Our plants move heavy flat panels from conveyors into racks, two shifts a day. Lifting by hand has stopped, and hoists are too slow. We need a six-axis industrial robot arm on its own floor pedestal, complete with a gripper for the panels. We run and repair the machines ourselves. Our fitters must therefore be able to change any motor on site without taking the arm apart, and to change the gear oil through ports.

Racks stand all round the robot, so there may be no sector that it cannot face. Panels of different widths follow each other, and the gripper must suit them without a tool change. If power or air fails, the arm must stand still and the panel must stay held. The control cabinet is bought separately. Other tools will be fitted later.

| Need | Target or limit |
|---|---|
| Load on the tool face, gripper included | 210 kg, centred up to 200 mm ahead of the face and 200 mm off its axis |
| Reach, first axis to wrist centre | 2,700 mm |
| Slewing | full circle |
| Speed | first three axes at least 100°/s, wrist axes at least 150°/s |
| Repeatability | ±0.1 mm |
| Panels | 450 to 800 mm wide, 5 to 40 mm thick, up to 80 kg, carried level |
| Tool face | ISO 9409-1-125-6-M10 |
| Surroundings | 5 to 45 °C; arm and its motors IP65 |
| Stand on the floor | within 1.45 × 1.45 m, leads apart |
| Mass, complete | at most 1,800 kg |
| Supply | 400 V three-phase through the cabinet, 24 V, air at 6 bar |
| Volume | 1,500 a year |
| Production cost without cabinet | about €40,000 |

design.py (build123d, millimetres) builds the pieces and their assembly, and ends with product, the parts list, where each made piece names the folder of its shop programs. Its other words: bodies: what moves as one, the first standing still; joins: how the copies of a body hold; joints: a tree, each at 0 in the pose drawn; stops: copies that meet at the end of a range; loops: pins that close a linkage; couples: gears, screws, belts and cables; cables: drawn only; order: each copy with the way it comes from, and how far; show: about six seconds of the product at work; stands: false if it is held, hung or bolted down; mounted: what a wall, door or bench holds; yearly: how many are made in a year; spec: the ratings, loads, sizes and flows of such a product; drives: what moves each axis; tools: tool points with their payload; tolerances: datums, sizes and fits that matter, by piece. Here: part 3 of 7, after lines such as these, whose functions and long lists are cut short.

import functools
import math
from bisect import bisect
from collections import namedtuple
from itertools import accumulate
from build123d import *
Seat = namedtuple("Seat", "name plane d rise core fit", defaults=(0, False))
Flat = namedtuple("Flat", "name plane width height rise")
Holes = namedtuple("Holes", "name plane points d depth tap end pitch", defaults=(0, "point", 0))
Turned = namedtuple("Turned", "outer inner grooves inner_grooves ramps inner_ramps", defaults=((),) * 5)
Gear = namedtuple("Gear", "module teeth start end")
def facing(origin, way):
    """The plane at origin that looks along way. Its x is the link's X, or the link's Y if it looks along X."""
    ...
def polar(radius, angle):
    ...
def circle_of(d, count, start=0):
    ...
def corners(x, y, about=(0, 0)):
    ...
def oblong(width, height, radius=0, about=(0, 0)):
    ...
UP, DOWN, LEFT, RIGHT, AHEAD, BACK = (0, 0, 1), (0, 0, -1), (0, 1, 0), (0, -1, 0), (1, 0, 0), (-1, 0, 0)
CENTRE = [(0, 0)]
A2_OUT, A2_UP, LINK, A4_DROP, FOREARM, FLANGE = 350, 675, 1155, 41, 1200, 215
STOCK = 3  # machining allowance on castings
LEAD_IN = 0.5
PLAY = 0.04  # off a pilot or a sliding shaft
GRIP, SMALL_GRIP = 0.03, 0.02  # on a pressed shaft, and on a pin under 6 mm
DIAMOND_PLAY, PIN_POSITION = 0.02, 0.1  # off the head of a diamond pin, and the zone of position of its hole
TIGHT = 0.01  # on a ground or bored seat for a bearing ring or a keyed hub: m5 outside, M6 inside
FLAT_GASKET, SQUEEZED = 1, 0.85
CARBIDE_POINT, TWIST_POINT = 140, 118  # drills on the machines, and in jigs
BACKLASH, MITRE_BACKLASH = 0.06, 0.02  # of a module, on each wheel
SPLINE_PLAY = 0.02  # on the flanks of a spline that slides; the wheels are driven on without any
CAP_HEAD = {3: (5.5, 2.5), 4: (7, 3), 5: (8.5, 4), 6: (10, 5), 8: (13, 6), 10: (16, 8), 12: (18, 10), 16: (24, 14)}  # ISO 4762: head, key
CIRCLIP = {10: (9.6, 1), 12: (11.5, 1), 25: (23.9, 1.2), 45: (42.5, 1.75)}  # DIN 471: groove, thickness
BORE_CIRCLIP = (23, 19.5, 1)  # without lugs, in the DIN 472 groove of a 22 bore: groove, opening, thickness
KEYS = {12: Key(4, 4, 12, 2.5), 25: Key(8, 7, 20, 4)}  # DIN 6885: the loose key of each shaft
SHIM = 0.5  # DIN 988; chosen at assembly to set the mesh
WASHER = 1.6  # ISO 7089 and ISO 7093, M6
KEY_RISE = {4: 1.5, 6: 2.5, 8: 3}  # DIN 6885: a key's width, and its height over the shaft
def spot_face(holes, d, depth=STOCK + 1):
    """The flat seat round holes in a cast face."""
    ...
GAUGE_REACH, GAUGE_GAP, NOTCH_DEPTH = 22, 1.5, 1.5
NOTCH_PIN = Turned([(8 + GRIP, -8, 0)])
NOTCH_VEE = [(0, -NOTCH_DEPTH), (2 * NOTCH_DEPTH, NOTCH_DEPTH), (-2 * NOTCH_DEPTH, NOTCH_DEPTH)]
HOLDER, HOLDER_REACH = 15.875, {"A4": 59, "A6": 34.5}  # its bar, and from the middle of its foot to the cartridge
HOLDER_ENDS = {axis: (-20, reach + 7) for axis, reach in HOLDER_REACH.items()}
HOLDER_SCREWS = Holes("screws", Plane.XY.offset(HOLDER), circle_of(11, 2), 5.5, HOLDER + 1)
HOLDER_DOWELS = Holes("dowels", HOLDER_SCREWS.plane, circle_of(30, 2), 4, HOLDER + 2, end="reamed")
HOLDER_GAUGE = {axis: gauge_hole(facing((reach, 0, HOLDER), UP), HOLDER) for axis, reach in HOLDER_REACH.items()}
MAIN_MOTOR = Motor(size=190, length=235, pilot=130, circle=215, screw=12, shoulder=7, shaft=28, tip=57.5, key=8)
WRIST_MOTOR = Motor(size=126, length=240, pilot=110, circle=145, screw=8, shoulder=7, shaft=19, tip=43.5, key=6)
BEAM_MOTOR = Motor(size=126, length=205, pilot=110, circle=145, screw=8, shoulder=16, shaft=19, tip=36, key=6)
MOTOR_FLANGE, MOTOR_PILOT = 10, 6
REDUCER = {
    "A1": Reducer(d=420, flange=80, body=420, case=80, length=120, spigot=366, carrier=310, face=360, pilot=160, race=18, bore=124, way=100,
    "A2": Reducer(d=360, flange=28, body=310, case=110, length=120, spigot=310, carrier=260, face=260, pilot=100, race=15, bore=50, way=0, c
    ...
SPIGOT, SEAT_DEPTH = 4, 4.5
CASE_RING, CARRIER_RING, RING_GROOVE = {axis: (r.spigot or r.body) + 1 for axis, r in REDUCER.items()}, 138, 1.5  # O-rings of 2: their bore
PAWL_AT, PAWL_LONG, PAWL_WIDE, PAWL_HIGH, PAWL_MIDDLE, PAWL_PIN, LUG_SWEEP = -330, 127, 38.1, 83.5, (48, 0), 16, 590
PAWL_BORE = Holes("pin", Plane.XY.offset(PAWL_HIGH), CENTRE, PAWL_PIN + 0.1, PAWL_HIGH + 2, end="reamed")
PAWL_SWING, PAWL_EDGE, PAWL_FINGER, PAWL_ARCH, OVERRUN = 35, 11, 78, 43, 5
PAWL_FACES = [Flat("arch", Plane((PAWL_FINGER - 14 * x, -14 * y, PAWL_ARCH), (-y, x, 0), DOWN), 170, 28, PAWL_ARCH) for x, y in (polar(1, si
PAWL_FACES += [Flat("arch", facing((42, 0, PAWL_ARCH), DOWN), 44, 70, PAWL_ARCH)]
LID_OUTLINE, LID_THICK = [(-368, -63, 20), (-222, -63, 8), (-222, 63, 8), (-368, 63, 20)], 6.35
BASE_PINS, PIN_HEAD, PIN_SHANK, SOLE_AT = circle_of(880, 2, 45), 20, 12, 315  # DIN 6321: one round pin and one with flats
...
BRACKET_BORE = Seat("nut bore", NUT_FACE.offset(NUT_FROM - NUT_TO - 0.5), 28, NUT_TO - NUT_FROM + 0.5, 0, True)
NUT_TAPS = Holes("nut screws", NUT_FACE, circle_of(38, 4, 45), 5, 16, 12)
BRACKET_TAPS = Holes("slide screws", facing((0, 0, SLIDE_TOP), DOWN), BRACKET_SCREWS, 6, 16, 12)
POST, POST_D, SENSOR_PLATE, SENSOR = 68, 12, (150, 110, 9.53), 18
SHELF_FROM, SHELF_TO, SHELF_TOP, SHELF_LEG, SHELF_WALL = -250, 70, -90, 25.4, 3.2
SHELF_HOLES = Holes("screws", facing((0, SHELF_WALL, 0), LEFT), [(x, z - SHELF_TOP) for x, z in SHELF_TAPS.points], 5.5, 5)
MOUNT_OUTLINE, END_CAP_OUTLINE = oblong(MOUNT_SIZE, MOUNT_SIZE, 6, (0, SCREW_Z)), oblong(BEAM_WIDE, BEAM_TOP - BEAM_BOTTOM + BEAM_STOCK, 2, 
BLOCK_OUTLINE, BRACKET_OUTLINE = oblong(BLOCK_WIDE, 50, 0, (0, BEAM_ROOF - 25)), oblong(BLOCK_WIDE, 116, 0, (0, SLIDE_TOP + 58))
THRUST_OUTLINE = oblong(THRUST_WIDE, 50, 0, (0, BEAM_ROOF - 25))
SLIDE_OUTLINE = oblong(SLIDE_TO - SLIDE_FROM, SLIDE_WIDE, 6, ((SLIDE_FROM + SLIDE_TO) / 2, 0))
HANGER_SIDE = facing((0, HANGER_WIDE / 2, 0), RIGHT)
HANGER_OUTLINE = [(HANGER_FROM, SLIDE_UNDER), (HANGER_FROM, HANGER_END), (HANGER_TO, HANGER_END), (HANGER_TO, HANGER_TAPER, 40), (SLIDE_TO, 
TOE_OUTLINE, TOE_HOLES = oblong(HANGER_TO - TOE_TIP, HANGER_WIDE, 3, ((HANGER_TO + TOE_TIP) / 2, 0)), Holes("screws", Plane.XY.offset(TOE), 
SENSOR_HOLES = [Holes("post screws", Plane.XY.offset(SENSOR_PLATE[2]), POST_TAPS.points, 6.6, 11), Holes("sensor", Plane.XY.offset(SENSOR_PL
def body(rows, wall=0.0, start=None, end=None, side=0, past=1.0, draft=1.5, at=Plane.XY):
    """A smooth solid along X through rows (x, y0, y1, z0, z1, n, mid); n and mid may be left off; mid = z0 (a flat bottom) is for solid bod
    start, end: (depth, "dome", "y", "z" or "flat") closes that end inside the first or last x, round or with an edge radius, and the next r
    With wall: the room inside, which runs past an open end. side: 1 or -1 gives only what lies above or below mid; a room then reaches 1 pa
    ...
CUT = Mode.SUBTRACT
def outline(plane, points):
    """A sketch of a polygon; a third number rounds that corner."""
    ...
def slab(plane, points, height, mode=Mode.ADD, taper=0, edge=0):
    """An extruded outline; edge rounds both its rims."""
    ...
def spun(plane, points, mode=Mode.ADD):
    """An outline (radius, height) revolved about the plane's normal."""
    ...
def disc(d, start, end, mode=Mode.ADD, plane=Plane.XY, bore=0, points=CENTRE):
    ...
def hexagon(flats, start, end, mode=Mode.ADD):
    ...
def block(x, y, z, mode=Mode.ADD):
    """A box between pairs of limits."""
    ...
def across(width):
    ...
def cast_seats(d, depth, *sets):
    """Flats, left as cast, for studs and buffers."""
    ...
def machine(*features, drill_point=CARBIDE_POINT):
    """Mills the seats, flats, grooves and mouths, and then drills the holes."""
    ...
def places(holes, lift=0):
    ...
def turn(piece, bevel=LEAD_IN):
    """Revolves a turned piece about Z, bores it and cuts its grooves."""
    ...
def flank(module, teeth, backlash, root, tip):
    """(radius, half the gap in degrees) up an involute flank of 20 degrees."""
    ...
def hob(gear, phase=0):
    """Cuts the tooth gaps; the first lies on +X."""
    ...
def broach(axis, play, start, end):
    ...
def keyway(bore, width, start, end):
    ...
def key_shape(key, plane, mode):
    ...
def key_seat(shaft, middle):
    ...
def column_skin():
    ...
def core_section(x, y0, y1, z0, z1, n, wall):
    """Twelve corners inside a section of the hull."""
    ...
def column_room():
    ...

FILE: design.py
COLUMN_HOLES = [A1_CASE_TAPS, A2_CASE_TAPS, A1_MOTOR_TAPS, A2_MOTOR_TAPS, BOX_TAPS, *COLUMN_PLUGS, A1_FILLER, *LIFTING_POINTS, COLUMN_CLAMP, EYE_CLAMP, A2_GAUGE, HOSE_PORT, COLUMN_EARTH]
PLUG_SEATS = [spot_face(plugs, 24, 8) for plugs in (*COLUMN_PLUGS, A1_FILLER)]


def make_column():
    with BuildPart() as column:
        add(column_skin())
        add(column_room(), mode=CUT)
        machine(*COLUMN_FOOT_SEATS, *COLUMN_DECK_SEATS, *COLUMN_RIGHT_SEATS, *COLUMN_LEFT_SEATS, A1_MOUTH, A2_MOUTH, BOX_SEAT, *PLUG_SEATS, COLUMN_TOOLING, *COLUMN_HOLES, drill_point=TWIST_POINT)
    return column.part


LINK_AXES = Plane((0, 0, 0), UP, BACK)
LINK_SECTIONS = [(z, y0, y1, -half, half, LINK_FULLNESS, 0) for z, y0, y1, half in LINK_ROWS]
SHOULDER, ELBOW = facing((0, 0, 0), RIGHT), facing((0, 0, LINK), RIGHT)


def link_bosses():
    spun(SHOULDER, HUB_OUTLINE)
    spun(ELBOW, HEAD_OUTLINE)
    spun(CRANK_MOUTH, [(0, STOCK), (CRANK_BOSS / 2, STOCK, 14), (CRANK_BOSS / 2, -172, 20), (0, -172)])


@functools.cache
def link_skin():
    with BuildPart() as skin:
        add(body(LINK_SECTIONS, start=(LINK_ROWS[0][3], "y"), end=(LINK_ROWS[-1][3], "y"), at=LINK_AXES))
        slab(SHOULDER.offset(-A2_FACE - 10), LINK_MOUTH, 220, CUT)
        link_bosses()
        for lug in LINK_LUGS:
            slab(SHOULDER.offset(6), lug, 40, edge=4)
        slab(ELBOW.offset(136), oblong(40, 50, 8, (0, -A3_STOP_RADIUS)), 64, edge=5)  # A3 stop lug
        slab(SHOULDER.offset(62), RIM_LUG, 28, edge=4)
        slab(ELBOW.offset(186), [(-34, 150), (-18, 193, 18), (18, 193, 18), (34, 150)], 20)  # zeroing boss
        slab(SADDLE_PAD.offset(-13), oblong(50, 170, 20), 13, taper=20)
        spun(SADDLE_SCREWS[1].plane, [(0, 0), (12, 0), (16, -12), (0, -12)])
        cast_seats(42, 8, *A2_BUFFERS)
        cast_seats(20, 8, *LINK_CLAMPS)
    return skin.part


@functools.cache
def link_room():
    with BuildPart() as bosses:
        link_bosses()
        offset(amount=1)  # the bosses are a little fuller inside the hull
    with BuildPart() as room:
        add(body([(-40, *LINK_SECTIONS[0][1:]), *LINK_SECTIONS[1:-1], (LINK - 60, *LINK_SECTIONS[-1][1:])], LINK_WALL, at=LINK_AXES))
        slab(ELBOW.offset(-A3_WEB), EYE_NOTCH, 100)
        add(bosses.part, mode=CUT)
        for screws in SADDLE_SCREWS:
            disc(26, -SADDLE_WALL, 0, CUT, screws.plane, points=screws.points)
        disc(LINK_EYE, STOCK - A3_WEB, 100 - A3_WEB, plane=ELBOW)
        for plane, hollow, web in ((SHOULDER, HUB_ROOM, A2_WEB), (ELBOW, HEAD_ROOM, A3_WEB)):
            spun(plane, hollow)
            disc(90, -web - 40, 10 - web, plane=plane)
        slab(facing((-CRANK, BALANCER_Y + FORK / 2, 0), RIGHT), ROD_SLOT, FORK)
        spun(CRANK_PLANE, [(0, -91), (17, -91), (17, STOCK), (39, STOCK), (39, 70), (0, 70)])  # for the rod eye's pin
    return room.part


LINK_HOLES = [A2_CARRIER_BOLTS, A3_CARRIER_BOLTS, CRANK_TAPS, *A2_BUFFERS, A2_NOTCH, A3_GAUGE, *LINK_CLAMPS, HUB_CLAMP, *SADDLE_SCREWS, *SKIRT_HOLES, LINK_EARTH]
LINK_SCREW_SEATS = [spot_face(bolts, 27) for bolts in (A2_CARRIER_BOLTS, A3_CARRIER_BOLTS)]
CRANK_SEATS = [Seat("pin cap face", CRANK_MOUTH, 90, STOCK + 1, 70), Seat("pin cap seat", CRANK_MOUTH.offset(-10), 84, 10, 70, True), Seat("rod eye pin seat", CRANK_PLANE, 76, STOCK + 1, 26),
               Seat("rod eye pin bore", CRANK_PLANE.offset(-93), CRANK_PIN, 93, 26, True)]
SKIRT_EDGE = Seat("skirt edge", facing((0, -HUB_OUTLINE[0][1], 0), LEFT), 432, STOCK + 1, 380)


def make_link_arm():
    with BuildPart() as link:
        add(link_skin())
        add(link_room(), mode=CUT)
        machine(*LINK_HUB_SEATS, *LINK_HEAD_SEATS, *CRANK_SEATS, *LINK_SCREW_SEATS, *LINK_TOOLING, *LINK_HOLES, drill_point=TWIST_POINT)
    return link.part


def crease_section(side, row, angle, height):
    """A flat kite on the forearm's flank, its fourth corner inside the skin."""
    x, y0, y1, z0, _, n, mid = ARM_ROWS[row]
    flanks = [(polar(1, a), out) for a, out in ((angle - 10, -2), (angle, height), (angle + 10, -2), (angle, -8))]
    return outline(facing((x, 0, 0), AHEAD), [((y0 + y1) / 2 + side * ((y1 - y0) / 2 + out) * u ** (2 / n), mid - (mid - z0 + out) * v ** (2 / n)) for (u, v), out in flanks])


@functools.cache
def forearm_skin():
    with BuildPart() as skin:
        add(body(ARM_ROWS, draft=0))
        for side in (1, -1):
            loft([crease_section(side, *station) for station in CREASE])
        spun(A3_PLANE, [(0, STOCK), (160, STOCK), (160, -40, 20), (130, -75), (0, -75)])
        first, last = A3_BLOCK
        middle = (first + last) / 2
        slab(A3_PLANE.offset(-70), [polar(182, first), polar(246, first), (*polar(266, middle), 150), polar(246, last), polar(182, last), (*polar(204, middle), 150)], 128, edge=6)
        for x, top in ARM_PADS:
            slab(Plane.XY.offset(top - 80), oblong(40, 130, 10, (x, -10)), 80)
        slab(A3_NOTCH.plane.offset(-56), oblong(26, 30, 6, (-2, 0)), 54)  # zeroing boss, on a rib over the reducer
        slab(facing((-10, 0, 0), AHEAD), [(-130, 188), (-130, 168), (-112, 168), (-112, 140), (-20, 140), (-20, 163), (-100, 188, 40)], 20)
        cast_seats(42, 4, *A3_BUFFERS)
        cast_seats(20, 4, *ARM_CLAMPS, GUIDE_TAP)
    return skin.part


@functools.cache
def forearm_room():
    oil_ways = circle_of(240, 2, A3_PLUG_ANGLE)
    with BuildPart() as room:
        add(body([(BULKHEAD[1], *ARM_ROWS[1][1:]), *ARM_ROWS[2:-1], (ARM_END - 36, *ARM_ROWS[-1][1:])], ARM_WALL, past=0, draft=0))
        extrude(core_section(ARM_BACK + 30, *ARM_ROWS[1][1:5], 2.2, ARM_WALL), BULKHEAD[0] + STOCK - ARM_BACK - 30, dir=AHEAD)
        spun(A3_PLANE, [(0, 10), (166, 10), (166, -30, 8), (132, -30), (120, -22), (0, -22)], CUT)  # wall behind the reducer
        disc(44, -28, 0, CUT, A3_PLANE, points=oil_ways)
        slab(A3_MOTOR_PLANE.offset(-26), oblong(232, 232, 30), 100, CUT)  # wall behind the motor
        slab(A3_MOTOR_PLANE.offset(STOCK), oblong(200, 200, 13), 90)
        disc(100, -32, 10, plane=A3_MOTOR_PLANE)
        spun(A3_PLANE, [(0, 10), (134, 10), (134, -6), (23, -6), (23, -30), (0, -30)])
        disc(26, -19, 0, plane=A3_PLANE, points=oil_ways)
        slab(facing((ARM_BACK - 10, 0, 0), AHEAD), GEAR_CASE, BULKHEAD[0] + STOCK - ARM_BACK + 10)
        disc(100, -2 * STOCK, STOCK, CUT, BULKHEAD_FACE)
        disc(54, BULKHEAD[0] - 5, BULKHEAD[1] + 5, plane=SHAFT_LINE)
        disc(142, ARM_END - 45, ARM_END + 10, plane=SHAFT_LINE)
    return room.part


ARM_HOLES = [A3_CASE_TAPS, A3_DOWELS, A3_NOTCH, A3_MOTOR_TAPS, PLATE_TAPS, PLATE_DOWELS, WRIST_TAPS, WRIST_DOWELS, RETAINER_TAPS, *A3_PLUGS, *A3_BUFFERS, *ARM_CLAMPS, GUIDE_TAP]


def make_forearm():
    with BuildPart() as arm:
        add(forearm_skin())
        add(forearm_room(), mode=CUT)
        machine(*ARM_RIGHT_SEATS, *ARM_LEFT_SEATS, *ARM_REAR_SEATS, *ARM_FRONT_SEATS, *ARM_HOLES, drill_point=TWIST_POINT)
    return arm.part


ABOUT_X, ABOUT_Y = facing((0, 0, 0), AHEAD), facing((0, 0, 0), LEFT)


@functools.cache
def wrist_skin():
    with BuildPart() as skin:
        add(body(NECK_ROWS, draft=0))
        spun(ABOUT_Y, WRIST_HEAD)
        spun(ABOUT_X, NECK_FLANGE)
        slab(A4_NOTCH.plane.offset(-22), oblong(20, 20, 4), 20)  # zeroing boss
    return skin.part

@functools.cache
def wrist_room():
    with BuildPart() as room:
        spun(ABOUT_Y, WRIST_ROOM)
        spun(ABOUT_X, [(0, A4_FACE - 10), (30, A4_FACE - 10), (30, -212), (34, -209), (34, -14), (0, -14)])
    return room.part


FLANGE_BACK = Seat("screw face", A4_CARRIER_BOLTS.plane, 210, STOCK + 1, 144)
NECK_PORTS, A6_PORTS = [[(spot_face(plug, 16, depth), plug) for plug in plugs] for plugs, depth in ((NECK_PLUGS, 7), (A6_PLUGS, 10))]


def make_wrist_body():
    with BuildPart() as wrist:
        add(wrist_skin())
        add(wrist_room(), mode=CUT)
        machine(*WRIST_REAR_SEATS, *WRIST_LEFT_SEATS, *WRIST_RIGHT_SEATS, A5_CARRIER_TAPS, A5_DOWELS, A4_CARRIER_BOLTS, A4_DOWELS, QUILL_TAPS, A4_NOTCH, A5_NOTCH, *NECK_PORTS[0], *NECK_PORTS[1])
        disc(FLANGE_BACK.d, 0, FLANGE_BACK.rise, CUT, FLANGE_BACK.plane, FLANGE_BACK.core)
    return wrist.part


@functools.cache
def swing_skin():
    with BuildPart() as skin:
        slab(ABOUT_Y.offset(DRUM_INSIDE), DRUM_ARM, 46)
        spun(ABOUT_X, DRUM_TAPER, Mode.INTERSECT)
        spun(ABOUT_Y, [(0, DRUM_INSIDE), (DRUM / 2, DRUM_INSIDE, 5), (DRUM / 2, DRUM_FACE + STOCK), (0, DRUM_FACE + STOCK)])
        with BuildPart() as cheek:
            slab(facing((0, CHEEK_INSIDE, 0), RIGHT), CHEEK_OUTLINE, CHEEK_INSIDE - CHEEK_FACE + STOCK)
            fillet(cheek.faces().sort_by(Axis.Y)[-1].edges().sort_by(Axis.X)[:-1], 10)
        add(body(BRIDGE_ROWS, draft=0))
        spun(ABOUT_Y, HEAD_CLEARANCE, CUT)
        slab(A5_GAUGE.plane.offset(-20), [(22, -22), (22, 22), (-13, 11, 10), (-13, -11, 10)], 20)  # zeroing boss
    return skin.part


@functools.cache
def swing_room():
    cross = CROSS_AT[1][0]
    with BuildPart() as room:
        spun(ABOUT_Y, [(0, DRUM_INSIDE - 2), (88, DRUM_INSIDE - 2), (88, 100), (102, 100), (102, DRUM_FACE + 10), (0, DRUM_FACE + 10)])
        slab(POCKET_FLOOR.offset(STOCK), GEAR_POCKET, 40)
        disc(34, -35, 10, plane=POCKET_FLOOR, points=CROSS_AT)
        spun(facing((cross, 0, 0), LEFT), MITRE_ROOM)
        disc(46, cross, A6_MOUNT + 10, plane=ABOUT_X)
    return room.part


def make_swing_frame():
    with BuildPart() as swing:
        add(swing_skin())
        add(swing_room(), mode=CUT)
        machine(*SWING_FRONT_SEATS, *SWING_LEFT_SEATS, *SWING_RIGHT_SEATS, A6_CASE_TAPS, A5_CASE_TAPS, ROUND_COVER_TAPS, OVAL_TAPS, CARTRIDGE_TAPS, IDLER_HOLE)
        machine(A6_DOWELS, *A6_PORTS[0], *A6_PORTS[1], A5_GAUGE)
    return swing.part


# ================================================================ small pieces of the base and column
def make_tower_lid():
    with BuildPart() as lid:
        slab(Plane.XY, LID_OUTLINE, LID_THICK)
        for d, points in LID_HOLES:
            disc(d, 0, LID_THICK, CUT, points=points)
    return lid.part


def make_stop_pawl():
    with BuildPart() as pawl:
        slab(Plane.XY, oblong(PAWL_LONG, PAWL_WIDE, PAWL_EDGE, PAWL_MIDDLE), PAWL_HIGH)
        machine(PAWL_BORE, *PAWL_FACES)
    return pawl.part


def make_stop_lug():
    with BuildPart() as lug:
        slab(Plane.XY.offset(LUG_TOP - LUG_THICK), LUG_OUTLINE, LUG_THICK)
        machine(LUG_SCREWS, LUG_DOWELS, A1_GAUGE)
    return lug.part


def make_connector_plate():
    with BuildPart() as plate:
        slab(Plane.XY, oblong(*PANEL_SIZE, 6), PANEL_THICK)
        slab(Plane.XY, oblong(*SOCKET_CUT, 3, MOTOR_SOCKET_AT), PANEL_THICK, CUT)
        for d, points in PANEL_HOLES:
            disc(d, 0, PANEL_THICK, CUT, points=points)
        machine(*PANEL_THREADS)
    return plate.part


def make_plate_gasket():
    with BuildPart() as gasket:
        slab(Plane.XY, oblong(*PANEL_SIZE, 6), GASKET)
        slab(Plane.XY, oblong(*PANEL_MOUTH, 10), GASKET, CUT)
        disc(6.6, 0, GASKET, CUT, points=PANEL_TAPS.points)
    return gasket.part


def make_cable_tube():
    with BuildPart() as tube:
        turn(CABLE_TUBE)
    return tube.part


def make_resolver_board():
    with BuildPart() as board:
        slab(Plane.XY, oblong(*BOARD[:2]), BOARD[2])
        disc(3.2, 0, BOARD[2], CUT, points=BOARD_SCREWS)
    return board.part


# ================================================================ gears and shafts
def keyed_gear(blank, gear, key):
    bore, start, end = blank.inner[0]
    with BuildPart() as wheel:
        turn(blank)
        keyway(bore, key, start, end)
        hob(gear)
    return wheel.part


def make_a1_pinion():
    return keyed_gear(A1_PINION_BLANK, A1_PINION, MAIN_MOTOR.key)


def make_wrist_pinion(axis):
    return keyed_gear(PINION_BLANK[axis], WRIST_PINION[axis], WRIST_MOTOR.key)


def make_transfer_gear():
    return keyed_gear(TRANSFER_BLANK, TRANSFER, KEYS[12].width)


def make_wrist_wheel(axis):
    _, start, end = WHEEL_BLANK[axis].inner[-1]
    with BuildPart() as wheel:
        turn(WHEEL_BLANK[axis])
        broach(axis, 0, start, end)
        hob(WRIST_WHEEL[axis])
    return wheel.part


def make_coupling_sleeve(axis):
    _, start, end = SLEEVE[axis].inner[0]
    with BuildPart() as sleeve:
        turn(SLEEVE[axis])
        broach(axis, SPLINE_PLAY, start, end)
    return sleeve.part


def make_long_shaft(axis):
    with BuildPart() as shaft:
        turn(LONG_SHAFT[axis])
        for start, end in SHAFT_SPLINES[axis]:
            hob(Gear(*SPLINE[axis], start, end))
    return shaft.part


def make_input_shaft(axis):
    with BuildPart() as shaft:
        turn(INPUT_SHAFT[axis])
        for start, end in INPUT_SPLINES[axis]:
            hob(Gear(*SPLINE[axis], start, end))
        key_seat(*INPUT_KEYS[axis])
    return shaft.part


def make_cross_shaft():
    with BuildPart() as shaft:
        turn(CROSS_SHAFT)
        for key in CROSS_KEYS:
            key_seat(*key)
    return shaft.part


def make_idler_gear():
    with BuildPart() as idler:
        turn(IDLER_BLANK)
        hob(IDLER)
    return idler.part


def turned(piece, *features, bevel=LEAD_IN):
    with BuildPart() as part:
        turn(piece, bevel)
        machine(*features)
    return part.part


def make_idler_pin():
    return turned(IDLER_PIN)


def make_cartridge():
    return turned(CARTRIDGE, CARTRIDGE_HOLES)


def make_quill():
    return turned(QUILL, *QUILL_HOLES)


# ================================================================ forearm and wrist
ADAPTER_PORTS = [(spot_face(plug, 24, 5), plug) for plug in ADAPTER_PLUGS]


def make_motor_plate():
    """It closes the gear case on a bead of flange sealant, which is not drawn"""
    with BuildPart() as plate:
        slab(PLATE_INSIDE.offset(MOTOR_FACE - ARM_BACK), PLATE_OUTLINE, ARM_BACK - MOTOR_FACE)
        machine(*PLATE_BORES, *PLATE_SEATS, PLATE_GROOVE, *PLATE_HOLES, WRIST_MOTOR_TAPS, PLATE_PLUGS)
    return plate.part


def make_wrist_adapter():
    return turned(ADAPTER, ADAPTER_BOLTS, ADAPTER_DOWELS, A4_CASE_TAPS, *ADAPTER_PORTS[0], *ADAPTER_PORTS[1])


def make_cartridge_holder(axis):
    with BuildPart() as holder:
        block(HOLDER_ENDS[axis], across(HOLDER), (0, HOLDER))
        machine(HOLDER_SCREWS, HOLDER_DOWELS, HOLDER_GAUGE[axis])
    return holder.part


def make_reference_notch():
    with BuildPart() as pin:
        turn(NOTCH_PIN)
        slab(Plane.YZ.offset(-5), NOTCH_VEE, 10, CUT)
    return pin.part


def make_round_cover():
    return turned(ROUND_COVER, *ROUND_COVER_HOLES, COVER_PLUG, bevel=COVER_BEVEL)


def make_oval_cover():
    with BuildPart() as cover:
        slab(Plane.XY, OVAL_OUTLINE, OVAL_HIGH)
        fillet(cover.faces().sort_by(Axis.Z)[-1].edges(), OVAL_RIM)
        machine(OVAL_HOLLOW, *OVAL_HOLES)
    return cover.part


def make_round_gasket():
    with BuildPart() as gasket:
        disc(ROUND_GASKET[0], 0, FLAT_GASKET, bore=ROUND_GASKET[1])
        disc(5.5, 0, FLAT_GASKET, CUT, points=ROUND_COVER_TAPS.points)
    return gasket.part


def make_oval_gasket():
    with BuildPart() as gasket:
        slab(Plane.XY, OVAL_OUTLINE, FLAT_GASKET)
        slab(Plane.XY, GEAR_POCKET, FLAT_GASKET, CUT)
        disc(5.5, 0, FLAT_GASKET, CUT, points=OVAL_SCREWS)
    return gasket.part


def make_tool_flange():
    with BuildPart() as flange:
        turn(TOOL_FLANGE)
        machine(*FLANGE_HOLES)
        run_out = Plane(A6_NOTCH.origin, A6_NOTCH.y_dir, A6_NOTCH.x_dir).offset(A6_NOTCH_LONG)
        slab(run_out.offset(-A6_NOTCH_LONG - 1), NOTCH_VEE, A6_NOTCH_LONG + 1, CUT)
        revolve(outline(run_out, [*NOTCH_VEE[:2], (0, NOTCH_DEPTH)]), Axis(run_out.origin, -A6_NOTCH.z_dir), 180, mode=CUT)
    return flange.part


# ================================================================ counterbalance
def make_barrel():
    return turned(BARREL)


def make_barrel_end():
    return turned(BARREL_END, BREATHER_PORT, BREATHER_WAY)


def make_rear_eye():
    with BuildPart() as eye:
        slab(EYE_SIDE.offset(-REAR_EYE_WIDE), REAR_EYE, REAR_EYE_WIDE)
        machine(*EYE_SEATS, EYE_TAPS, EYE_GREASE)
    return eye.part


def make_cylinder_head():
    with BuildPart() as head:
        slab(Plane.XY.offset(HEAD_FROM), HEAD_SHAPE, HEAD_TO - HEAD_FROM)
        machine(*HEAD_SEATS, HEAD_MOUTH, BOTTLE_PORTS, GLAND_TAPS, *GALLERIES, *GALLERY_PLUGS, GAUGE_PORT, BURST_PORT)
    return head.part


def make_gland():
    return turned(GLAND, GLAND_HOLES)


def make_piston():
    return turned(PISTON)


def make_piston_rod():
    return turned(PISTON_ROD)


def make_rod_eye():
    with BuildPart() as eye:
        slab(facing((0, ROD_EYE_WIDE / 2, 0), RIGHT), ROD_EYE, ROD_EYE_WIDE)
        machine(ROD_EYE_SEAT, ROD_EYE_TAP)
    return eye.part


def make_eye_cap():
    return turned(EYE_CAP, EYE_CAP_HOLES)


def make_rear_pin():
    return turned(REAR_PIN, REAR_PIN_TAP)


def make_front_pin():
    return turned(FRONT_PIN, FRONT_PIN_HOLES, *PIN_GREASE)


# ================================================================ gripper
def make_gripper_adapter():
    return turned(SPOOL, *SPOOL_HOLES, SPOOL_PIN)


def make_beam():
    with BuildPart() as beam:
        slab(Plane.YZ.offset(-BEAM / 2), BEAM_SECTION, BEAM)
        machine(*RAIL_SEATS, *ROOF_SEATS, *BEAM_DOWELS, RAIL_TAPS, POST_TAPS, BEAM_BOLTS, BLOCK_BOLTS, DUCT_TAPS, VALVE_TAPS, END_CLAMP_TAP, LEAD_CLAMP_TAPS, SHELF_TAPS, *END_TAPS)
    return beam.part


def make_motor_mount():
    with BuildPart() as mount:
        slab(Plane.XY, MOUNT_OUTLINE, MOUNT)
        machine(*MOUNT_SEATS, *MOUNT_HOLES)
    return mount.part


def make_end_cap():
    with BuildPart() as cap:
        slab(Plane.XY, END_CAP_OUTLINE, END_CAP)
        disc(5.5, 0, END_CAP, CUT, points=END_SCREWS)
    return cap.part


def make_bearing_block():
    with BuildPart() as bearing_block:
        slab(Plane.YZ.offset(BLOCK_FROM), BLOCK_OUTLINE, BLOCK_TO - BLOCK_FROM)
        machine(*BLOCK_SEATS, BLOCK_TAPS, BLOCK_DOWEL)
    return bearing_block.part

def make_thrust_block():
    with BuildPart() as thrust_block:
        slab(Plane.YZ.offset(BLOCK_FROM), THRUST_OUTLINE, THRUST_TO - BLOCK_FROM)
        machine(*THRUST_SEATS, THRUST_CAP_TAPS, THRUST_TAPS, BLOCK_DOWEL)
    return thrust_block.part


def make_thrust_cap():
    with BuildPart() as cap:
        slab(Plane.XY, THRUST_CAP_OUTLINE, END_CAP)
        disc(THRUST_SEATS[1].d, 0, END_CAP, CUT)
        disc(4.5, 0, END_CAP, CUT, points=THRUST_CAP_TAPS.points)
    return cap.part


def make_nut_bracket():
    with BuildPart() as bracket:
        slab(Plane.YZ.offset(NUT_FROM), BRACKET_OUTLINE, NUT_TO - NUT_FROM)
        machine(BRACKET_BORE, NUT_TAPS, BRACKET_TAPS, BRACKET_DOWELS)
    return bracket.part


def make_slide_plate():
    with BuildPart() as plate:
        slab(Plane.XY.offset(SLIDE_UNDER), SLIDE_OUTLINE, SLIDE_TOP - SLIDE_UNDER)
        machine(*SLIDE_HOLES)
    return plate.part


def make_hanger():
    with BuildPart() as hanger:
        slab(HANGER_SIDE, HANGER_OUTLINE, HANGER_WIDE)
        machine(*HANGER_TAPS)
    return hanger.part


def make_toe():
    with BuildPart() as toe:
        slab(Plane.XY, TOE_OUTLINE, TOE)
        machine(TOE_HOLES)
    return toe.part


def make_jaw():
    with BuildPart() as jaw:
        slab(JAW_BACK, JAW_OUTLINE, JAW_THICK)
        machine(*JAW_HOLES)
    return jaw.part


def make_grip_pad():
    with BuildPart() as pad:
        slab(Plane.XY, JAW_OUTLINE, GRIP_PAD)
        disc(JAW_HOLES[0].d, 0, GRIP_PAD, CUT)
    return pad.part


def make_sensor_plate():
    with BuildPart() as plate:
        slab(Plane.XY, oblong(*SENSOR_PLATE[:2], 6), SENSOR_PLATE[2])
        machine(*SENSOR_HOLES)
    return plate.part


def make_chain_shelf():
    with BuildPart() as shelf:
        slab(Plane.YZ.offset(SHELF_FROM), [(0, 0), (SHELF_LEG, 0), (SHELF_LEG, SHELF_WALL), (SHELF_WALL, SHELF_WALL), (SHELF_WALL, SHELF_LEG), (0, SHELF_LEG)], SHELF_TO - SHELF_FROM)
        machine(SHELF_HOLES)
    return shelf.part


# ================================================================ bought: servomotors, flange on z = 0, shaft toward +z
def motor_levels(motor):
    """Where stator, brake, rear bearing and resolver begin and end."""
    return {name: (-round(a * motor.length), -round(b * motor.length)) for name, (a, b) in
            dict(stator=(0.60, 0.14), brake=(0.76, 0.64), bearing=(0.83, 0.76), resolver=(0.93, 0.85)).items()}


def motor_socket(motor, which):
    """The mouth of the power socket (1) or the resolver socket (-1)."""
    return (which * 20, motor.size / 2 + 20, -round(0.8 * motor.length))


def make_motor_case(motor):
    level, half, journal = motor_levels(motor), motor.size / 2, motor.shaft + 6
    flat = round((motor.circle / 2 - 1.1 * motor.screw) * math.sqrt(2) - half)
    octagon = lambda less: [(x * (half - less), y * (flat - less / 2), 3) if k == (x * y < 0) else (x * (flat - less / 2), y * (half - less), 3) for x, y in corners(1, 1) for k in (0, 1)]
    with BuildPart() as case:
        slab(Plane.XY.offset(-MOTOR_FLANGE), oblong(motor.size, motor.size, 8), MOTOR_FLANGE)
        slab(Plane.XY.offset(16 - motor.length), octagon(1.5), motor.length - 16)
        seams = [-MOTOR_FLANGE + 1, -30, -motor.length // 2, -round(0.7 * motor.length), 14 - motor.length]
        for top, bottom in zip(seams, seams[1:]):
            slab(Plane.XY.offset(bottom + 1), octagon(0), top - bottom - 2)
        spun(Plane.XY, [(0, -motor.length), (0.64 * half, -motor.length, 5), (0.68 * half, 16 - motor.length), (0, 16 - motor.length)])
        disc(motor.screw, 11 - motor.length, 16 - motor.length, bore=motor.screw / 2, points=circle_of(0.84 * motor.size, 4, 45))  # heads of the end shield's screws
        disc(motor.pilot - PLAY, 0, MOTOR_PILOT)
        disc(motor.pilot + 2, 1.6, 4.4, CUT, bore=motor.pilot - 3)  # O-ring groove
        for which in (1, -1):
            disc(26, -22, 0, plane=facing(motor_socket(motor, which), LEFT))
        disc(motor.screw + 1, -MOTOR_FLANGE, 0, CUT, points=circle_of(motor.circle, 4, 45))
        disc(0.84 * motor.size, level["brake"][0], -24, CUT)
        disc(2 * journal, 8 - motor.length, -4, CUT)
        disc(journal + 0.5, -4, MOTOR_PILOT, CUT)
    return case.part


def make_motor_rotor(motor):
    level = motor_levels(motor)
    with BuildPart() as rotor:
        disc(motor.shaft + 6, level["resolver"][0], motor.shoulder)
        disc(motor.shaft + 12, level["bearing"][1] + 0.05, level["bearing"][0] - level["bearing"][1] - 4.05)
        disc(motor.size // 2, *level["stator"])
        disc(motor.shaft, motor.shoulder, motor.tip)
        block((0, motor.shaft / 2 + KEY_RISE[motor.key]), across(motor.key), (motor.shoulder + 3, motor.tip - 3))
        machine(shaft_tap(motor))
    return rotor.part


def shaft_tap(motor):
    d = 10 if motor.shaft > 24 else 6  # DIN 332-D
    return Holes("shaft end", Plane.XY.offset(motor.tip), CENTRE, d, 3 * d, 2.5 * d)


def make_ring(d, bore, start, end):
    with BuildPart() as ring:
        disc(d, start, end, bore=bore)
    return ring.part


def make_motor_stator(motor):
    return make_ring(0.84 * motor.size, motor.size // 2 + 1.5, *motor_levels(motor)["stator"])


def make_motor_brake(motor):
    return make_ring(0.84 * motor.size, motor.shaft + 12.5, *motor_levels(motor)["brake"])


def make_motor_resolver(motor):
    return make_ring(2 * motor.shaft + 12, motor.shaft + 7, *motor_levels(motor)["resolver"])


def make_motor_bearing(motor):
    start, end = motor_levels(motor)["bearing"]
    return make_ring(2 * motor.shaft + 12, motor.shaft + 6 + PLAY, start - end, 0)


# ================================================================ bought: cycloidal reducers, case's back on z = 0, output toward +z
CARRIER_PLANE = {"A1": A1_PLANE, "A2": facing((0, A2_MOUNT, 0), RIGHT), "A3": facing((0, A3_MOUNT, LINK), RIGHT), "A4": facing((A4_MOUNT, 0, 0), AHEAD),
                 "A5": facing((0, A5_MOUNT, 0), RIGHT), "A6": Plane.XY.offset(A6_MOUNT - FLANGE)}
CARRIER_BOLTS = {"A1": (A1_CARRIER_BOLTS, 16, 28), "A2": (A2_CARRIER_BOLTS, 16, 28), "A3": (A3_CARRIER_BOLTS, 16, 28), "A4": (A4_CARRIER_BOLTS, 10, 19), "A6": (A6_CARRIER_BOLTS, 8, 15)}
CASE_TAPS = {"A1": A1_CASE_TAPS, "A2": A2_CASE_TAPS, "A3": A3_CASE_TAPS, "A4": A4_CASE_TAPS, "A5": A5_CASE_TAPS, "A6": A6_CASE_TAPS}
CASE_DOWELS, CARRIER_DOWELS = {"A3": A3_DOWELS, "A6": A6_DOWELS}, {"A4": A4_DOWELS, "A5": A5_DOWELS}
REDUCER_KEYS = {"A5": (25, A5_MOUNT - 48), "A6": (12, CROSS_AT[1][0] + 21 - A6_MOUNT)}  # shaft, middle of the key


def levels(axis):
    """Tops of the spur stage, the rear bearing, the two discs and the front bearing."""
    return [round(f * REDUCER[axis].case) for f in (0.18, 0.35, 0.51, 0.67, 0.84)]


def carrier_taps(axis):
    bolts, d, depth = CARRIER_BOLTS[axis]
    points = [tuple(round(v, 3) for v in CARRIER_PLANE[axis].to_local_coords(place.position))[:2] for place in places(bolts)]
    return Holes("carrier", Plane.XY.offset(REDUCER[axis].length), points, d, depth + 2, depth)


def post_d(axis):
    return round(REDUCER[axis].cranks / 5)


def post_points(axis):
    return [polar(REDUCER[axis].cranks / 2, 40 * k) for k in range(9) if k % 3]


def crank_gear_radius(axis):
    r = REDUCER[axis]
    return min((r.carrier - r.cranks) / 2 + r.race - 3, (r.cranks - r.bore) / 2 - 0.3, 0.24 * r.cranks if axis == "A5" else r.cranks)


def case_ring_level(axis):
    """The middle of the O-ring's groove, in the face that the case is screwed down on."""
    return RING_GROOVE / 2 if REDUCER[axis].spigot else REDUCER[axis].flange - RING_GROOVE / 2


def make_reducer_case(axis):
    r, (_, rear, _, front, _), taps = REDUCER[axis], levels(axis), CASE_TAPS[axis]
    with BuildPart() as case:
        disc(r.body - PLAY, 0, r.case)
        disc(r.d, 0, r.flange)
        if r.spigot:
            disc(r.spigot - PLAY, -SPIGOT, 0)
        disc(r.carrier + r.race, -SPIGOT, r.case, CUT)  # ring of pins
        disc(r.carrier + 2 * r.race, -SPIGOT, rear, CUT)
        disc(r.carrier + 2 * r.race, front, r.case, CUT)
        disc(taps.d + 1, 0, r.flange, CUT, points=taps.points)
        disc(CASE_RING[axis] + 4.6, *across(RING_GROOVE), CUT, Plane.XY.offset(case_ring_level(axis)), CASE_RING[axis] - 1 - PLAY)
        if axis == "A1":
            for x, y in circle_of(r.d - 24, len(taps.points), 180 / len(taps.points)):
                slab(Plane((x, y, r.flange), UP, (x, y, 0)), oblong(74, 30, 6), 20, CUT)
            disc(LUG_DOWELS.d, r.flange - 21, r.flange, CUT, points=LUG_DOWELS.points)
        if axis in ("A4", "A6"):
            disc(r.d + 2, r.flange / 2, r.flange / 2 + 1.5, CUT, bore=r.d - 2)  # seam
            machine(Flat("holder seat", HOLDER_SEAT[axis], 44, 60, 4), HOLDER_TAPS[axis], HOLDER_PINS[axis])
        if axis == "A5":
            disc(14, 0, A5_HEADS_SUNK, CUT, points=taps.points)
        if axis in CASE_DOWELS:
            disc(CASE_DOWELS[axis].d, 0, 13, CUT, points=CASE_DOWELS[axis].points)
    return case.part


def make_reducer_carrier(axis):
    r, (spur, rear, _, front, lip) = REDUCER[axis], levels(axis)
    with BuildPart() as carrier:
        disc(r.carrier, front, r.length)
        disc(r.pilot - PLAY, r.length, r.length + SPIGOT)
        if r.face > r.carrier:
            disc(r.face, r.case + 2, r.length)
        disc(post_d(axis), rear, front, points=post_points(axis))
        disc(r.carrier, spur, rear)
        for z in (spur - 1, lip):
            disc(r.carrier + r.race, z, z + 1)
        disc(r.bore + PLAY, 0, rear, CUT)
        disc(post_d(axis), 0, lip, CUT, points=circle_of(r.cranks, 3))
        if r.way:
            disc(r.way, front, r.length + SPIGOT, CUT)
        if axis in ("A4", "A5"):
            disc(CARRIER_RING + 4.8, r.length - RING_GROOVE, r.length, CUT, bore=CARRIER_RING - 0.8)
            disc(CARRIER_DOWELS[axis].d, r.length - 11, r.length, CUT, points=CARRIER_DOWELS[axis].points)
        if axis == "A1":
            machine(spot_face(A1_DRAIN, 24, 5), A1_DRAIN)
            disc(10, front, A1_DRAIN.plane.origin.Z, CUT, points=[polar(140, 60)])
        if axis == "A5":
            disc(11, 0, r.length, CUT, points=A5_CARRIER_BOLTS)
        else:
            machine(carrier_taps(axis))
    return carrier.part


def make_main_bearing(axis):
    r, (spur, rear, _, front, lip) = REDUCER[axis], levels(axis)
    return make_ring(r.carrier + 2 * r.race, r.carrier + PLAY, 0, min(rear - spur, lip - front) - 0.05)


def main_bearing_places(axis):
    _, rear, _, front, _ = levels(axis)
    return [Pos(0, 0, rear) * Rot(180, 0, 0), Pos(0, 0, front)]


def make_output_seal(axis):
    r = REDUCER[axis]
    return make_lip_seal(r.carrier, r.carrier + 2 * r.race, min(r.case - levels(axis)[-1] - 2, 12))


def make_cycloid_disc(axis):
    r, (_, rear, middle, front, _), lobes = REDUCER[axis], levels(axis), 39
    tip = (r.carrier + r.race) / 2 - 0.5
    with BuildPart() as wheel:
        with BuildSketch():
            with BuildLine():
                rim = [polar(tip - (k % 2) * tip / 40, 180 * k / lobes) for k in range(1, 2 * lobes + 2)]
                for k in range(0, 2 * lobes, 2):
                    ThreePointArc(*rim[k:k + 3])
            make_face()
        extrude(amount=min(middle - rear, front - middle) - 1)
        disc(r.bore + 10, 0, r.case, CUT)
        disc(post_d(axis) + 4, 0, r.case, CUT, points=post_points(axis))
        disc(post_d(axis), 0, r.case, CUT, points=circle_of(r.cranks, 3))
    return wheel.part


def make_crank(axis):
    spur, *_, lip = levels(axis)
    with BuildPart() as crank:
        disc(post_d(axis), 1, lip)
        disc(2 * crank_gear_radius(axis), 1, spur - 1.5)
    return crank.part


def make_reducer_input(axis):
    r, (spur, rear, _, front, _) = REDUCER[axis], levels(axis)
    with BuildPart() as shaft:
        disc(r.bore, 1, front - 0.1)
        disc(r.cranks - 2 * crank_gear_radius(axis) - 0.6, 1, spur - 1.5)  # sun gear
        disc(r.bore + 6, rear + 0.1, front - 0.1)
        if axis == "A1":
            disc(r.bore, A1_WHEEL.end, 1)
            disc(A1_WHEEL.module * (A1_WHEEL.teeth + 2), A1_WHEEL.start, A1_WHEEL.end)
            hob(A1_WHEEL)
            disc(r.way + 4, A1_WHEEL.start, front, CUT)
        elif axis in ("A2", "A3"):
            flange = A2_MOUNT - A2_MOTOR_Y if axis == "A2" else A3_MOUNT - A3_MOTOR_PLANE.origin.Y
            start, end = flange + MAIN_MOTOR.shoulder + 0.5, flange + MAIN_MOTOR.tip + 1
            disc(30, start, 1)
            disc(MOTOR_SOCKET, start, end + 5)
            if axis == "A3":
                spun(Plane.XY, [(0, -24), (A3_SEAL[0] / 2 - 2, -24), (A3_SEAL[0] / 2, -18), (A3_SEAL[0] / 2, 1), (0, 1)])  # the seal's track and its lead-in
            disc(MAIN_MOTOR.shaft, start, end, CUT)
            keyway(MAIN_MOTOR.shaft, MAIN_MOTOR.key, start, end)
        elif axis == "A4":
            disc(r.bore, -35, 1)
            disc(41.2, -40, front, CUT)
            broach("A4", SPLINE_PLAY, -40, -6)
        else:
            mitre, apex, way = (LARGE_MITRE, A5_MOUNT, -1) if axis == "A5" else (SMALL_MITRE, CROSS_AT[1][0] - A6_MOUNT, 1)
            back, toe = apex + way * mitre.back, apex + way * (mitre.toe + 0.5)
            disc(min(r.bore, mitre.hub - 4), *sorted((back, rear)))
            disc(mitre.bore + TIGHT, *sorted((back, toe)))
            key_seat(*REDUCER_KEYS[axis])
    return shaft.part


# ================================================================ bought: standard parts
def mitre_tap(gear, past=0):
    """For the set screw, opposite the key."""
    wall = (gear.hub - gear.bore) / 2 + past
    return Holes("set screw", facing((-gear.hub / 2, 0, gear.screw), BACK), CENTRE, 4, wall + past, wall)


def make_mitre_gear(gear):
    """The apex is the origin; the first gap and the keyway lie on +X. The Zerol teeth are drawn without their curve"""
    radius, slant = gear.module * gear.teeth / 2, math.sqrt(0.5)
    heel = lambda height: (radius + height * slant, radius - height * slant)
    toe = lambda height: tuple(v * (1 - gear.face * slant / radius) for v in heel(height))
    side = flank(gear.module, gear.teeth / slant, MITRE_BACKLASH * gear.module, 1.25, 1.3)
    gap = [Vector(heel(x - radius / slant)[0], y, heel(x - radius / slant)[1]) for way in (-1, 1) for x, y in (polar(r, way * a) for r, a in side[::way])]
    cutter = Solid.make_loft([Wire.make_polygon([p * k for p in gap]) for k in (0.55, 1.15)], True)
    inner, back = toe(-1.5 * gear.module), heel(-2.2 * gear.module)
    with BuildPart() as wheel:
        spun(Plane.XY, [(0, inner[1]), inner, toe(gear.module), heel(gear.module), back, (gear.hub / 2, back[1]), (gear.hub / 2, gear.back - SHIM), (0, gear.back - SHIM)])
        add([Rot(0, 0, 360 * k / gear.teeth) * cutter for k in range(gear.teeth)], mode=CUT)
        disc(gear.bore, 0, gear.back, CUT)
        keyway(gear.bore, KEYS[gear.bore].width, gear.toe if gear.bearing else 0, gear.back)
        if gear.bearing:
            disc(gear.bearing - TIGHT, 0, gear.toe, CUT)
        machine(mitre_tap(gear, 1))
    return wheel.part


def ring_section(seat, race, width, edge=0.3):
    """A bearing ring, chamfered on the side of its seat."""
    back = seat / 2 + math.copysign(edge, race - seat)
    return [(race / 2, 0), (back, 0), (seat / 2, edge), (seat / 2, width - edge), (back, width), (race / 2, width)]


def make_inner_ring(bore, d, width):
    with BuildPart() as ring:
        spun(Plane.XY, ring_section(bore, bore + 0.32 * (d - bore), width))
        disc(bore + 0.7 * (d - bore), 0.3 * width, 0.7 * width, bore=bore)  # the rolling elements
    return ring.part


def make_outer_ring(bore, d, width):
    with BuildPart() as ring:
        spun(Plane.XY, ring_section(d, bore + 0.55 * (d - bore), width))
        disc(bore + 0.7 * (d - bore) + PLAY, 0.3 * width - 0.02, 0.7 * width + 0.02, CUT)
    return ring.part


def make_lip_seal(bore, d, width):
    """The lip is drawn free: it lies inside its shaft by an eighth of the section."""
    r, wall = bore / 2, (d - bore) / 8
    with BuildPart() as seal:
        spun(Plane.XY, [(r, 0), (d / 2, 0), (d / 2, width), (d / 2 - wall, width), (d / 2 - wall, width / 3), (r + wall, width / 3), (r + wall, width), (r, width), (r - wall / 2, 0.8 * width), (r - wall / 2, 0.6 * width), (r, width / 3)])
    return seal.part


def make_piston_seal(bore, d, width):
    """The outer lip is drawn free."""
    r, lip = d / 2, (d - bore) / 8
    with BuildPart() as seal:
        spun(Plane.XY, [(bore / 2, 0), (r, 0), (r, width / 2), (r + 0.7, 0.75 * width), (r + 0.7, 0.9 * width), (r, width), (r - lip, width), (r - 2 * lip, width / 2), (bore / 2 + lip, width), (bore / 2, width)])
    return seal.part


def make_guide_ring(bore, d, width):
    with BuildPart() as ring:
        disc(d - PLAY, 0, width, bore=bore)
        block((0, d), across(2), (0, width), CUT)
    return ring.part


def make_grease_nipple():
    with BuildPart() as nipple:
        spun(Plane.XY, [(0, -5.5), (4, -5.5), (4, 3), (2.4, 4), (2.4, 6), (3.25, 7.5), (2, 9.5), (0, 9.5)])
        hexagon(9, 0, 3)
    return nipple.part


def make_pin_cap():
    with BuildPart() as cap:
        spun(Plane.XY, [(0, 1), (40, 1), (40, -8), (42, -8), (42.5, -6), (42.5, -2), (42, 0), (44.5, 0), (44.5, 3, 1), (0, 3)])
    return cap.part


def make_o_ring(bore, cord):
    with BuildPart() as ring:
        Torus((bore + cord) / 2, cord / 2)
    return ring.part


@functools.cache
def make_cap_screw(d, length):
    head, key = CAP_HEAD[d]
    with BuildPart() as screw:
        spun(Plane.XY, [(0, -length), (d / 2 - 0.4, -length), (d / 2, 0.4 - length), (d / 2, 0), (head / 2, 0), (head / 2, 0.9 * d), (head / 2 - 0.1 * d, d), (0, d)])
        hexagon(key, 0.45 * d, d, CUT)
    return screw.part


def make_hexagon_bolt(d, length, flats, head):
    with BuildPart() as bolt:
        disc(d, -length, 0)
        hexagon(flats, 0, head)
    return bolt.part


def make_set_screw(d, length):
    with BuildPart() as screw:
        disc(d, -length, 0)
        hexagon(d / 2, -d / 2, 0, CUT)
    return screw.part


def make_dowel(d, length):
    return turned(Turned([(d, 0, length)]))


def relieve(d, start, end):
    """Grinds a pin's head to a diamond, which gives way along X and bears on two lands across it."""
    for side in (1, -1):
        slab(Plane.XY.offset(start), [(side * d * x, d * y) for x, y in ((0, -0.7), (0.4, 0), (0, 0.7), (0.7, 0.7), (0.7, -0.7))], end - start, CUT)


def make_diamond_pin(d, length, sunk, grip=GRIP):
    """The round shank is pressed in so far, and ends just under the face."""
    with BuildPart() as pin:
        turn(Turned([(d + grip, 0, sunk - LEAD_IN), (d - DIAMOND_PLAY, sunk - LEAD_IN, length)]))
        relieve(d, sunk - LEAD_IN, length)
    return pin.part


def make_locating_pin(flats):
    """The flats look along X, toward the other pin."""
    r, shank = (PIN_HEAD - PLAY) / 2, (PIN_SHANK + GRIP) / 2
    with BuildPart() as pin:
        spun(Plane.XY, [(0, -18), (shank - LEAD_IN, -18), (shank, -16), (shank, 0), (r, 0), (r, 19), (r - 1.6, 25), (0, 25)])
        if flats:
            relieve(PIN_HEAD, 0, 25)
    return pin.part


def make_key(shaft):
    with BuildPart() as key:
        key_shape(KEYS[shaft], Plane.XY, Mode.ADD)
    return key.part


def make_circlip(d):
    groove, thick = CIRCLIP[d]
    with BuildPart() as clip:
        disc(groove + 2 + d / 6, 0, thick, bore=groove)
        block((-d, 0), across(d / 6), (0, thick), CUT)
    return clip.part


def make_bore_circlip():
    groove, opening, thick = BORE_CIRCLIP
    with BuildPart() as clip:
        disc(groove, 0, thick, bore=opening)
        block((-groove, 0), across(5), (0, thick), CUT)
    return clip.part


def make_oil_plug(d, length):
    with BuildPart() as plug:
        disc(d, -length, 0)
        disc(d + 5, 0, 3)
        hexagon(d / 2, -3, 3, CUT)
    return plug.part


def make_vent_plug():
    with BuildPart() as plug:
        spun(Plane.XY, [(0, -12), (8, -12), (8, 8), (10, 8), (10, 14, 2), (0, 14)])
        hexagon(20, 0, 7)
    return plug.part


def make_buffer(d, length):
    with BuildPart() as buffer:
        spun(Plane.XY, [(0, -12), (4, -12), (4, 0), (d / 2, 0), (d / 2, length, length / 5), (0, length)])
    return buffer.part


def make_zeroing_cartridge():
    with BuildPart() as cartridge:
        spun(Plane.XY, [(0, -GAUGE_REACH), (2, 3 - GAUGE_REACH), (2, -9), (4, -9), (4, 0), (0, 0)])  # the pin, held back by its spring
        hexagon(14, 0, 5)
        disc(13, 5, 11)
    return cartridge.part


SADDLE_TAP = Holes("foot", facing((0, 0, 0), DOWN), CENTRE, 8, 11, 10, "flat")


def make_hose_clamp(bore, high, tapped_foot=False):
    """The hose runs along X, so high over the foot. The upper half opens on a hinge, and a screw closes it."""
    along, r = facing((0, 0, high), AHEAD), bore / 2
    with BuildPart() as clamp:
        hexagon(16, 0, high - r - 2)
        disc(bore + 14, -14, 14, plane=along, bore=bore)
        if tapped_foot:
            machine(SADDLE_TAP)
        else:
            disc(8, -12, 0)
        disc(9, -14, 14, plane=along, points=[(-r - 6, 0)])
        block(across(12), (r + 1, r + 12), (high - 7, high + 7))
        block(across(30), (r - 1, r + 13), (high - 0.75, high + 0.75), CUT)
        disc(4, high - 7, high + 7, points=[(0, r + 8.5)])
        disc(6, high + 7, high + 11, points=[(0, r + 8.5)])
    return clamp.part


def make_accumulator():
    r, shell = BOTTLE / 2, Plane.XY.offset(39)
    with BuildPart() as bottle:
        disc(18, -14, 0)
        hexagon(36, 0, 14)
        disc(34, 14, shell.origin.Z)
        spun(shell, [(0, 0), (17, 0), (44, 6, 20), (r, 46, 90), (r, 116, 90), (44, 156, 20), (15, 164), (15, 174, 2), (0, 174)])
        spun(shell, [(0, 77), (r + 1, 77, 3), (r + 1, 85, 3), (0, 85)])  # girth seam
        spun(shell, [(0, 12), (5, 12), (36, 16, 14), (r - 12, 48, 60), (r - 12, 114, 60), (36, 146, 14), (0, 152)], CUT)
        disc(10, -14, shell.origin.Z + 14, CUT)
    return bottle.part


def make_bursting_disc():
    with BuildPart() as plug:
        disc(12, -11, 0)
        hexagon(19, 0, 9)
        spun(Plane.XY, [(0, 9), (8.5, 9), (8.5, 17, 1.5), (0, 17)])
        disc(6, -11, 5, CUT)
        disc(6, 5.5, 14.5, CUT)  # the disc is the wall between these two bores
        disc(4, -9, 0, CUT, facing((0, 0, 12), BACK))  # it blows off toward the floor
    return plug.part


def make_pressure_gauge():
    with BuildPart() as gauge:
        spun(Plane.XY, [(0, -11), (6, -11), (6, 8), (25, 8), (25, 32, 2), (22, 32), (22, 30), (0, 30)])
        hexagon(19, 0, 8)
    return gauge.part


def make_filling_coupling():
    with BuildPart() as coupling:
        spun(Plane.XY, [(0, -12), (8, -12), (8, 12), (10, 12), (10, 30, 2), (0, 30)])
        hexagon(22, 0, 8)
    return coupling.part


def make_breather():
    with BuildPart() as breather:
        disc(5, -6, 0)
        hexagon(8, 0, 4)
    return breather.part


PLUG_OUTLET, LATCH_PINS = (0, 88, 80), [(-36, 16), (36, 16)]


def make_motor_socket():
    with BuildPart() as socket:
        slab(Plane.XY, oblong(43, 140, 4), 4)
        slab(Plane.XY.offset(SOCKET_HOOD), oblong(SOCKET_CUT[0] - 1, SOCKET_CUT[1] - 1, 3), -SOCKET_HOOD)
        slab(Plane.XY.offset(SOCKET_SEALS), oblong(32, 50, 3, (0, LEAD_SEALS["A5"][1])), SOCKET_HOOD - SOCKET_SEALS)
        block(across(SOCKET_CUT[0] - 6), across(SOCKET_CUT[1] - 6), (SOCKET_HOOD + 2.5, SOCKET_PINS), CUT)
        for axis, point in LEAD_SEALS.items():
            disc(POWER_LEAD[axis], SOCKET_SEALS, SOCKET_PINS, CUT, points=[point])
        slab(Plane.XY, oblong(43, 120, 4), 28)
        disc(5, *across(44.4), plane=Plane.YZ, points=LATCH_PINS)
        slab(Plane.XY.offset(14), oblong(35, 111, 2), 14, CUT)
        disc(4.5, 0, 4, CUT, points=corners(*SOCKET_PITCH))
    return socket.part


def make_motor_plug():
    """It stands on the socket's zero. Its latches snap over the socket's pins."""
    with BuildPart() as plug:
        slab(Plane.YZ.offset(-21.5), [(-60, 28), (60, 28), (60, 104, 8), (-60, 104, 24)], 43)
        slab(Plane.XY.offset(14), oblong(35, 111, 2), 14)
        for x, y in corners(22.25, LATCH_PINS[1][0]):
            slab(Plane.XY.offset(9), oblong(1.5, 16, 0, (x, y)), 70)
            slab(Plane.XY.offset(9), oblong(1, 18, 0, (math.copysign(21, x), y)), 56, CUT)
            disc(5.2, *across(2), CUT, Plane.YZ.offset(x), points=LATCH_PINS)
        disc(32, -28, 0, plane=facing(PLUG_OUTLET, LEFT))
        block(across(37), across(112), (34, 88), CUT)
    return plug.part


def make_round_socket(lead):
    with BuildPart() as socket:
        disc(18.5, ROUND_POTTING, ROUND_PINS, bore=lead)
        disc(20, ROUND_PINS, 0)
        hexagon(25, 0, 4)
        disc(23, 4, ROUND_MOUTH, bore=18)
    return socket.part


def make_round_plug(lead):
    """It stands on the socket's zero."""
    return turned(Turned([(26, 12, 34), (23, 34, 58), (25, 58, 70), (20, 70, ROUND_PLUG)], [(23, 12, ROUND_MOUTH), (lead, ROUND_MOUTH, ROUND_PLUG)]))


def make_earth_lug():
    with BuildPart() as lug:
        disc(12, 0, WASHER)
        block((0, 10), across(6), (0, WASHER))
        disc(7, 8, 22, plane=facing((0, 0, 4), AHEAD))
        disc(6.4, 0, WASHER, CUT)
    return lug.part


def make_cable_gland():
    with BuildPart() as gland:
        disc(12, -6, 0)
        hexagon(15, 0, 4)
        spun(Plane.XY, [(0, 4), (7, 4), (7, 19, 3), (0, 19)])
        disc(6.5, -6, 19, CUT)
    return gland.part


BOARD_TAPS = Holes("board screws", Plane.XY.offset(BOARD_LIFT), BOARD_SCREWS, 3, 8, 7)
BOX_LID_TAPS = Holes("lid screws", Plane.XY.offset(BOX[2]), BOX_LID_SCREWS, 4, 14, 11)
GLAND_PORTS = Holes("glands", facing((0, -BOX[1] / 2, GLAND_HIGH), RIGHT), [(x, 0) for x in GLANDS], 12, BOX_WALL + 1, BOX_WALL, pitch=1.5)


def make_resolver_box():
    with BuildPart() as box:
        slab(Plane.XY, oblong(*BOX[:2], 5), BOX[2])
        slab(Plane.XY.offset(BOX_WALL), oblong(BOX[0] - 2 * BOX_WALL, BOX[1] - 2 * BOX_WALL, 3), BOX[2], CUT)
        disc(9, 0, BOX[2], points=BOX_LID_SCREWS)
        disc(7, 0, BOARD_LIFT, points=BOARD_SCREWS)
        disc(5.5, 0, BOX_WALL, CUT, points=BOX_TAPS.points)
        machine(BOARD_TAPS, BOX_LID_TAPS, GLAND_PORTS)
    return box.part


def make_box_lid():
    with BuildPart() as lid:
        slab(Plane.XY, oblong(*BOX[:2], 5), BOX_LID)
        disc(4.5, 0, BOX_LID, CUT, points=BOX_LID_SCREWS)
    return lid.part


RAIL_SECTION = [(10, 0), (10, 6), (7.3, 9), (7.3, 11), (10, 13.5), (10, 17.5)]
CARRIAGE_TAPS = Holes("carriage", Plane.XY.offset(RAIL_HIGH), CARRIAGE_SCREWS, 5, 8, 6.5)
CYLINDER_TAPS = Holes("cylinder", facing((0, 0, 0), DOWN), corners(23.25, 23.25), 8, 18, 15)
AIR_ROD_TAP = Holes("rod", Plane.XY.offset(CYLINDER_LONG + 7), CENTRE, 10, 16, 14)
COUPLING_TAPS = [Holes("set screw", facing((0, -20, z), RIGHT), CENTRE, 6, 21 - d / 2 + 0.5, 21 - d / 2) for z, d in ((-531, BEAM_MOTOR.shaft), (-508, 12))]
POST_END = Holes("post", Plane.XY.offset(POST), CENTRE, 6, 15, 12)
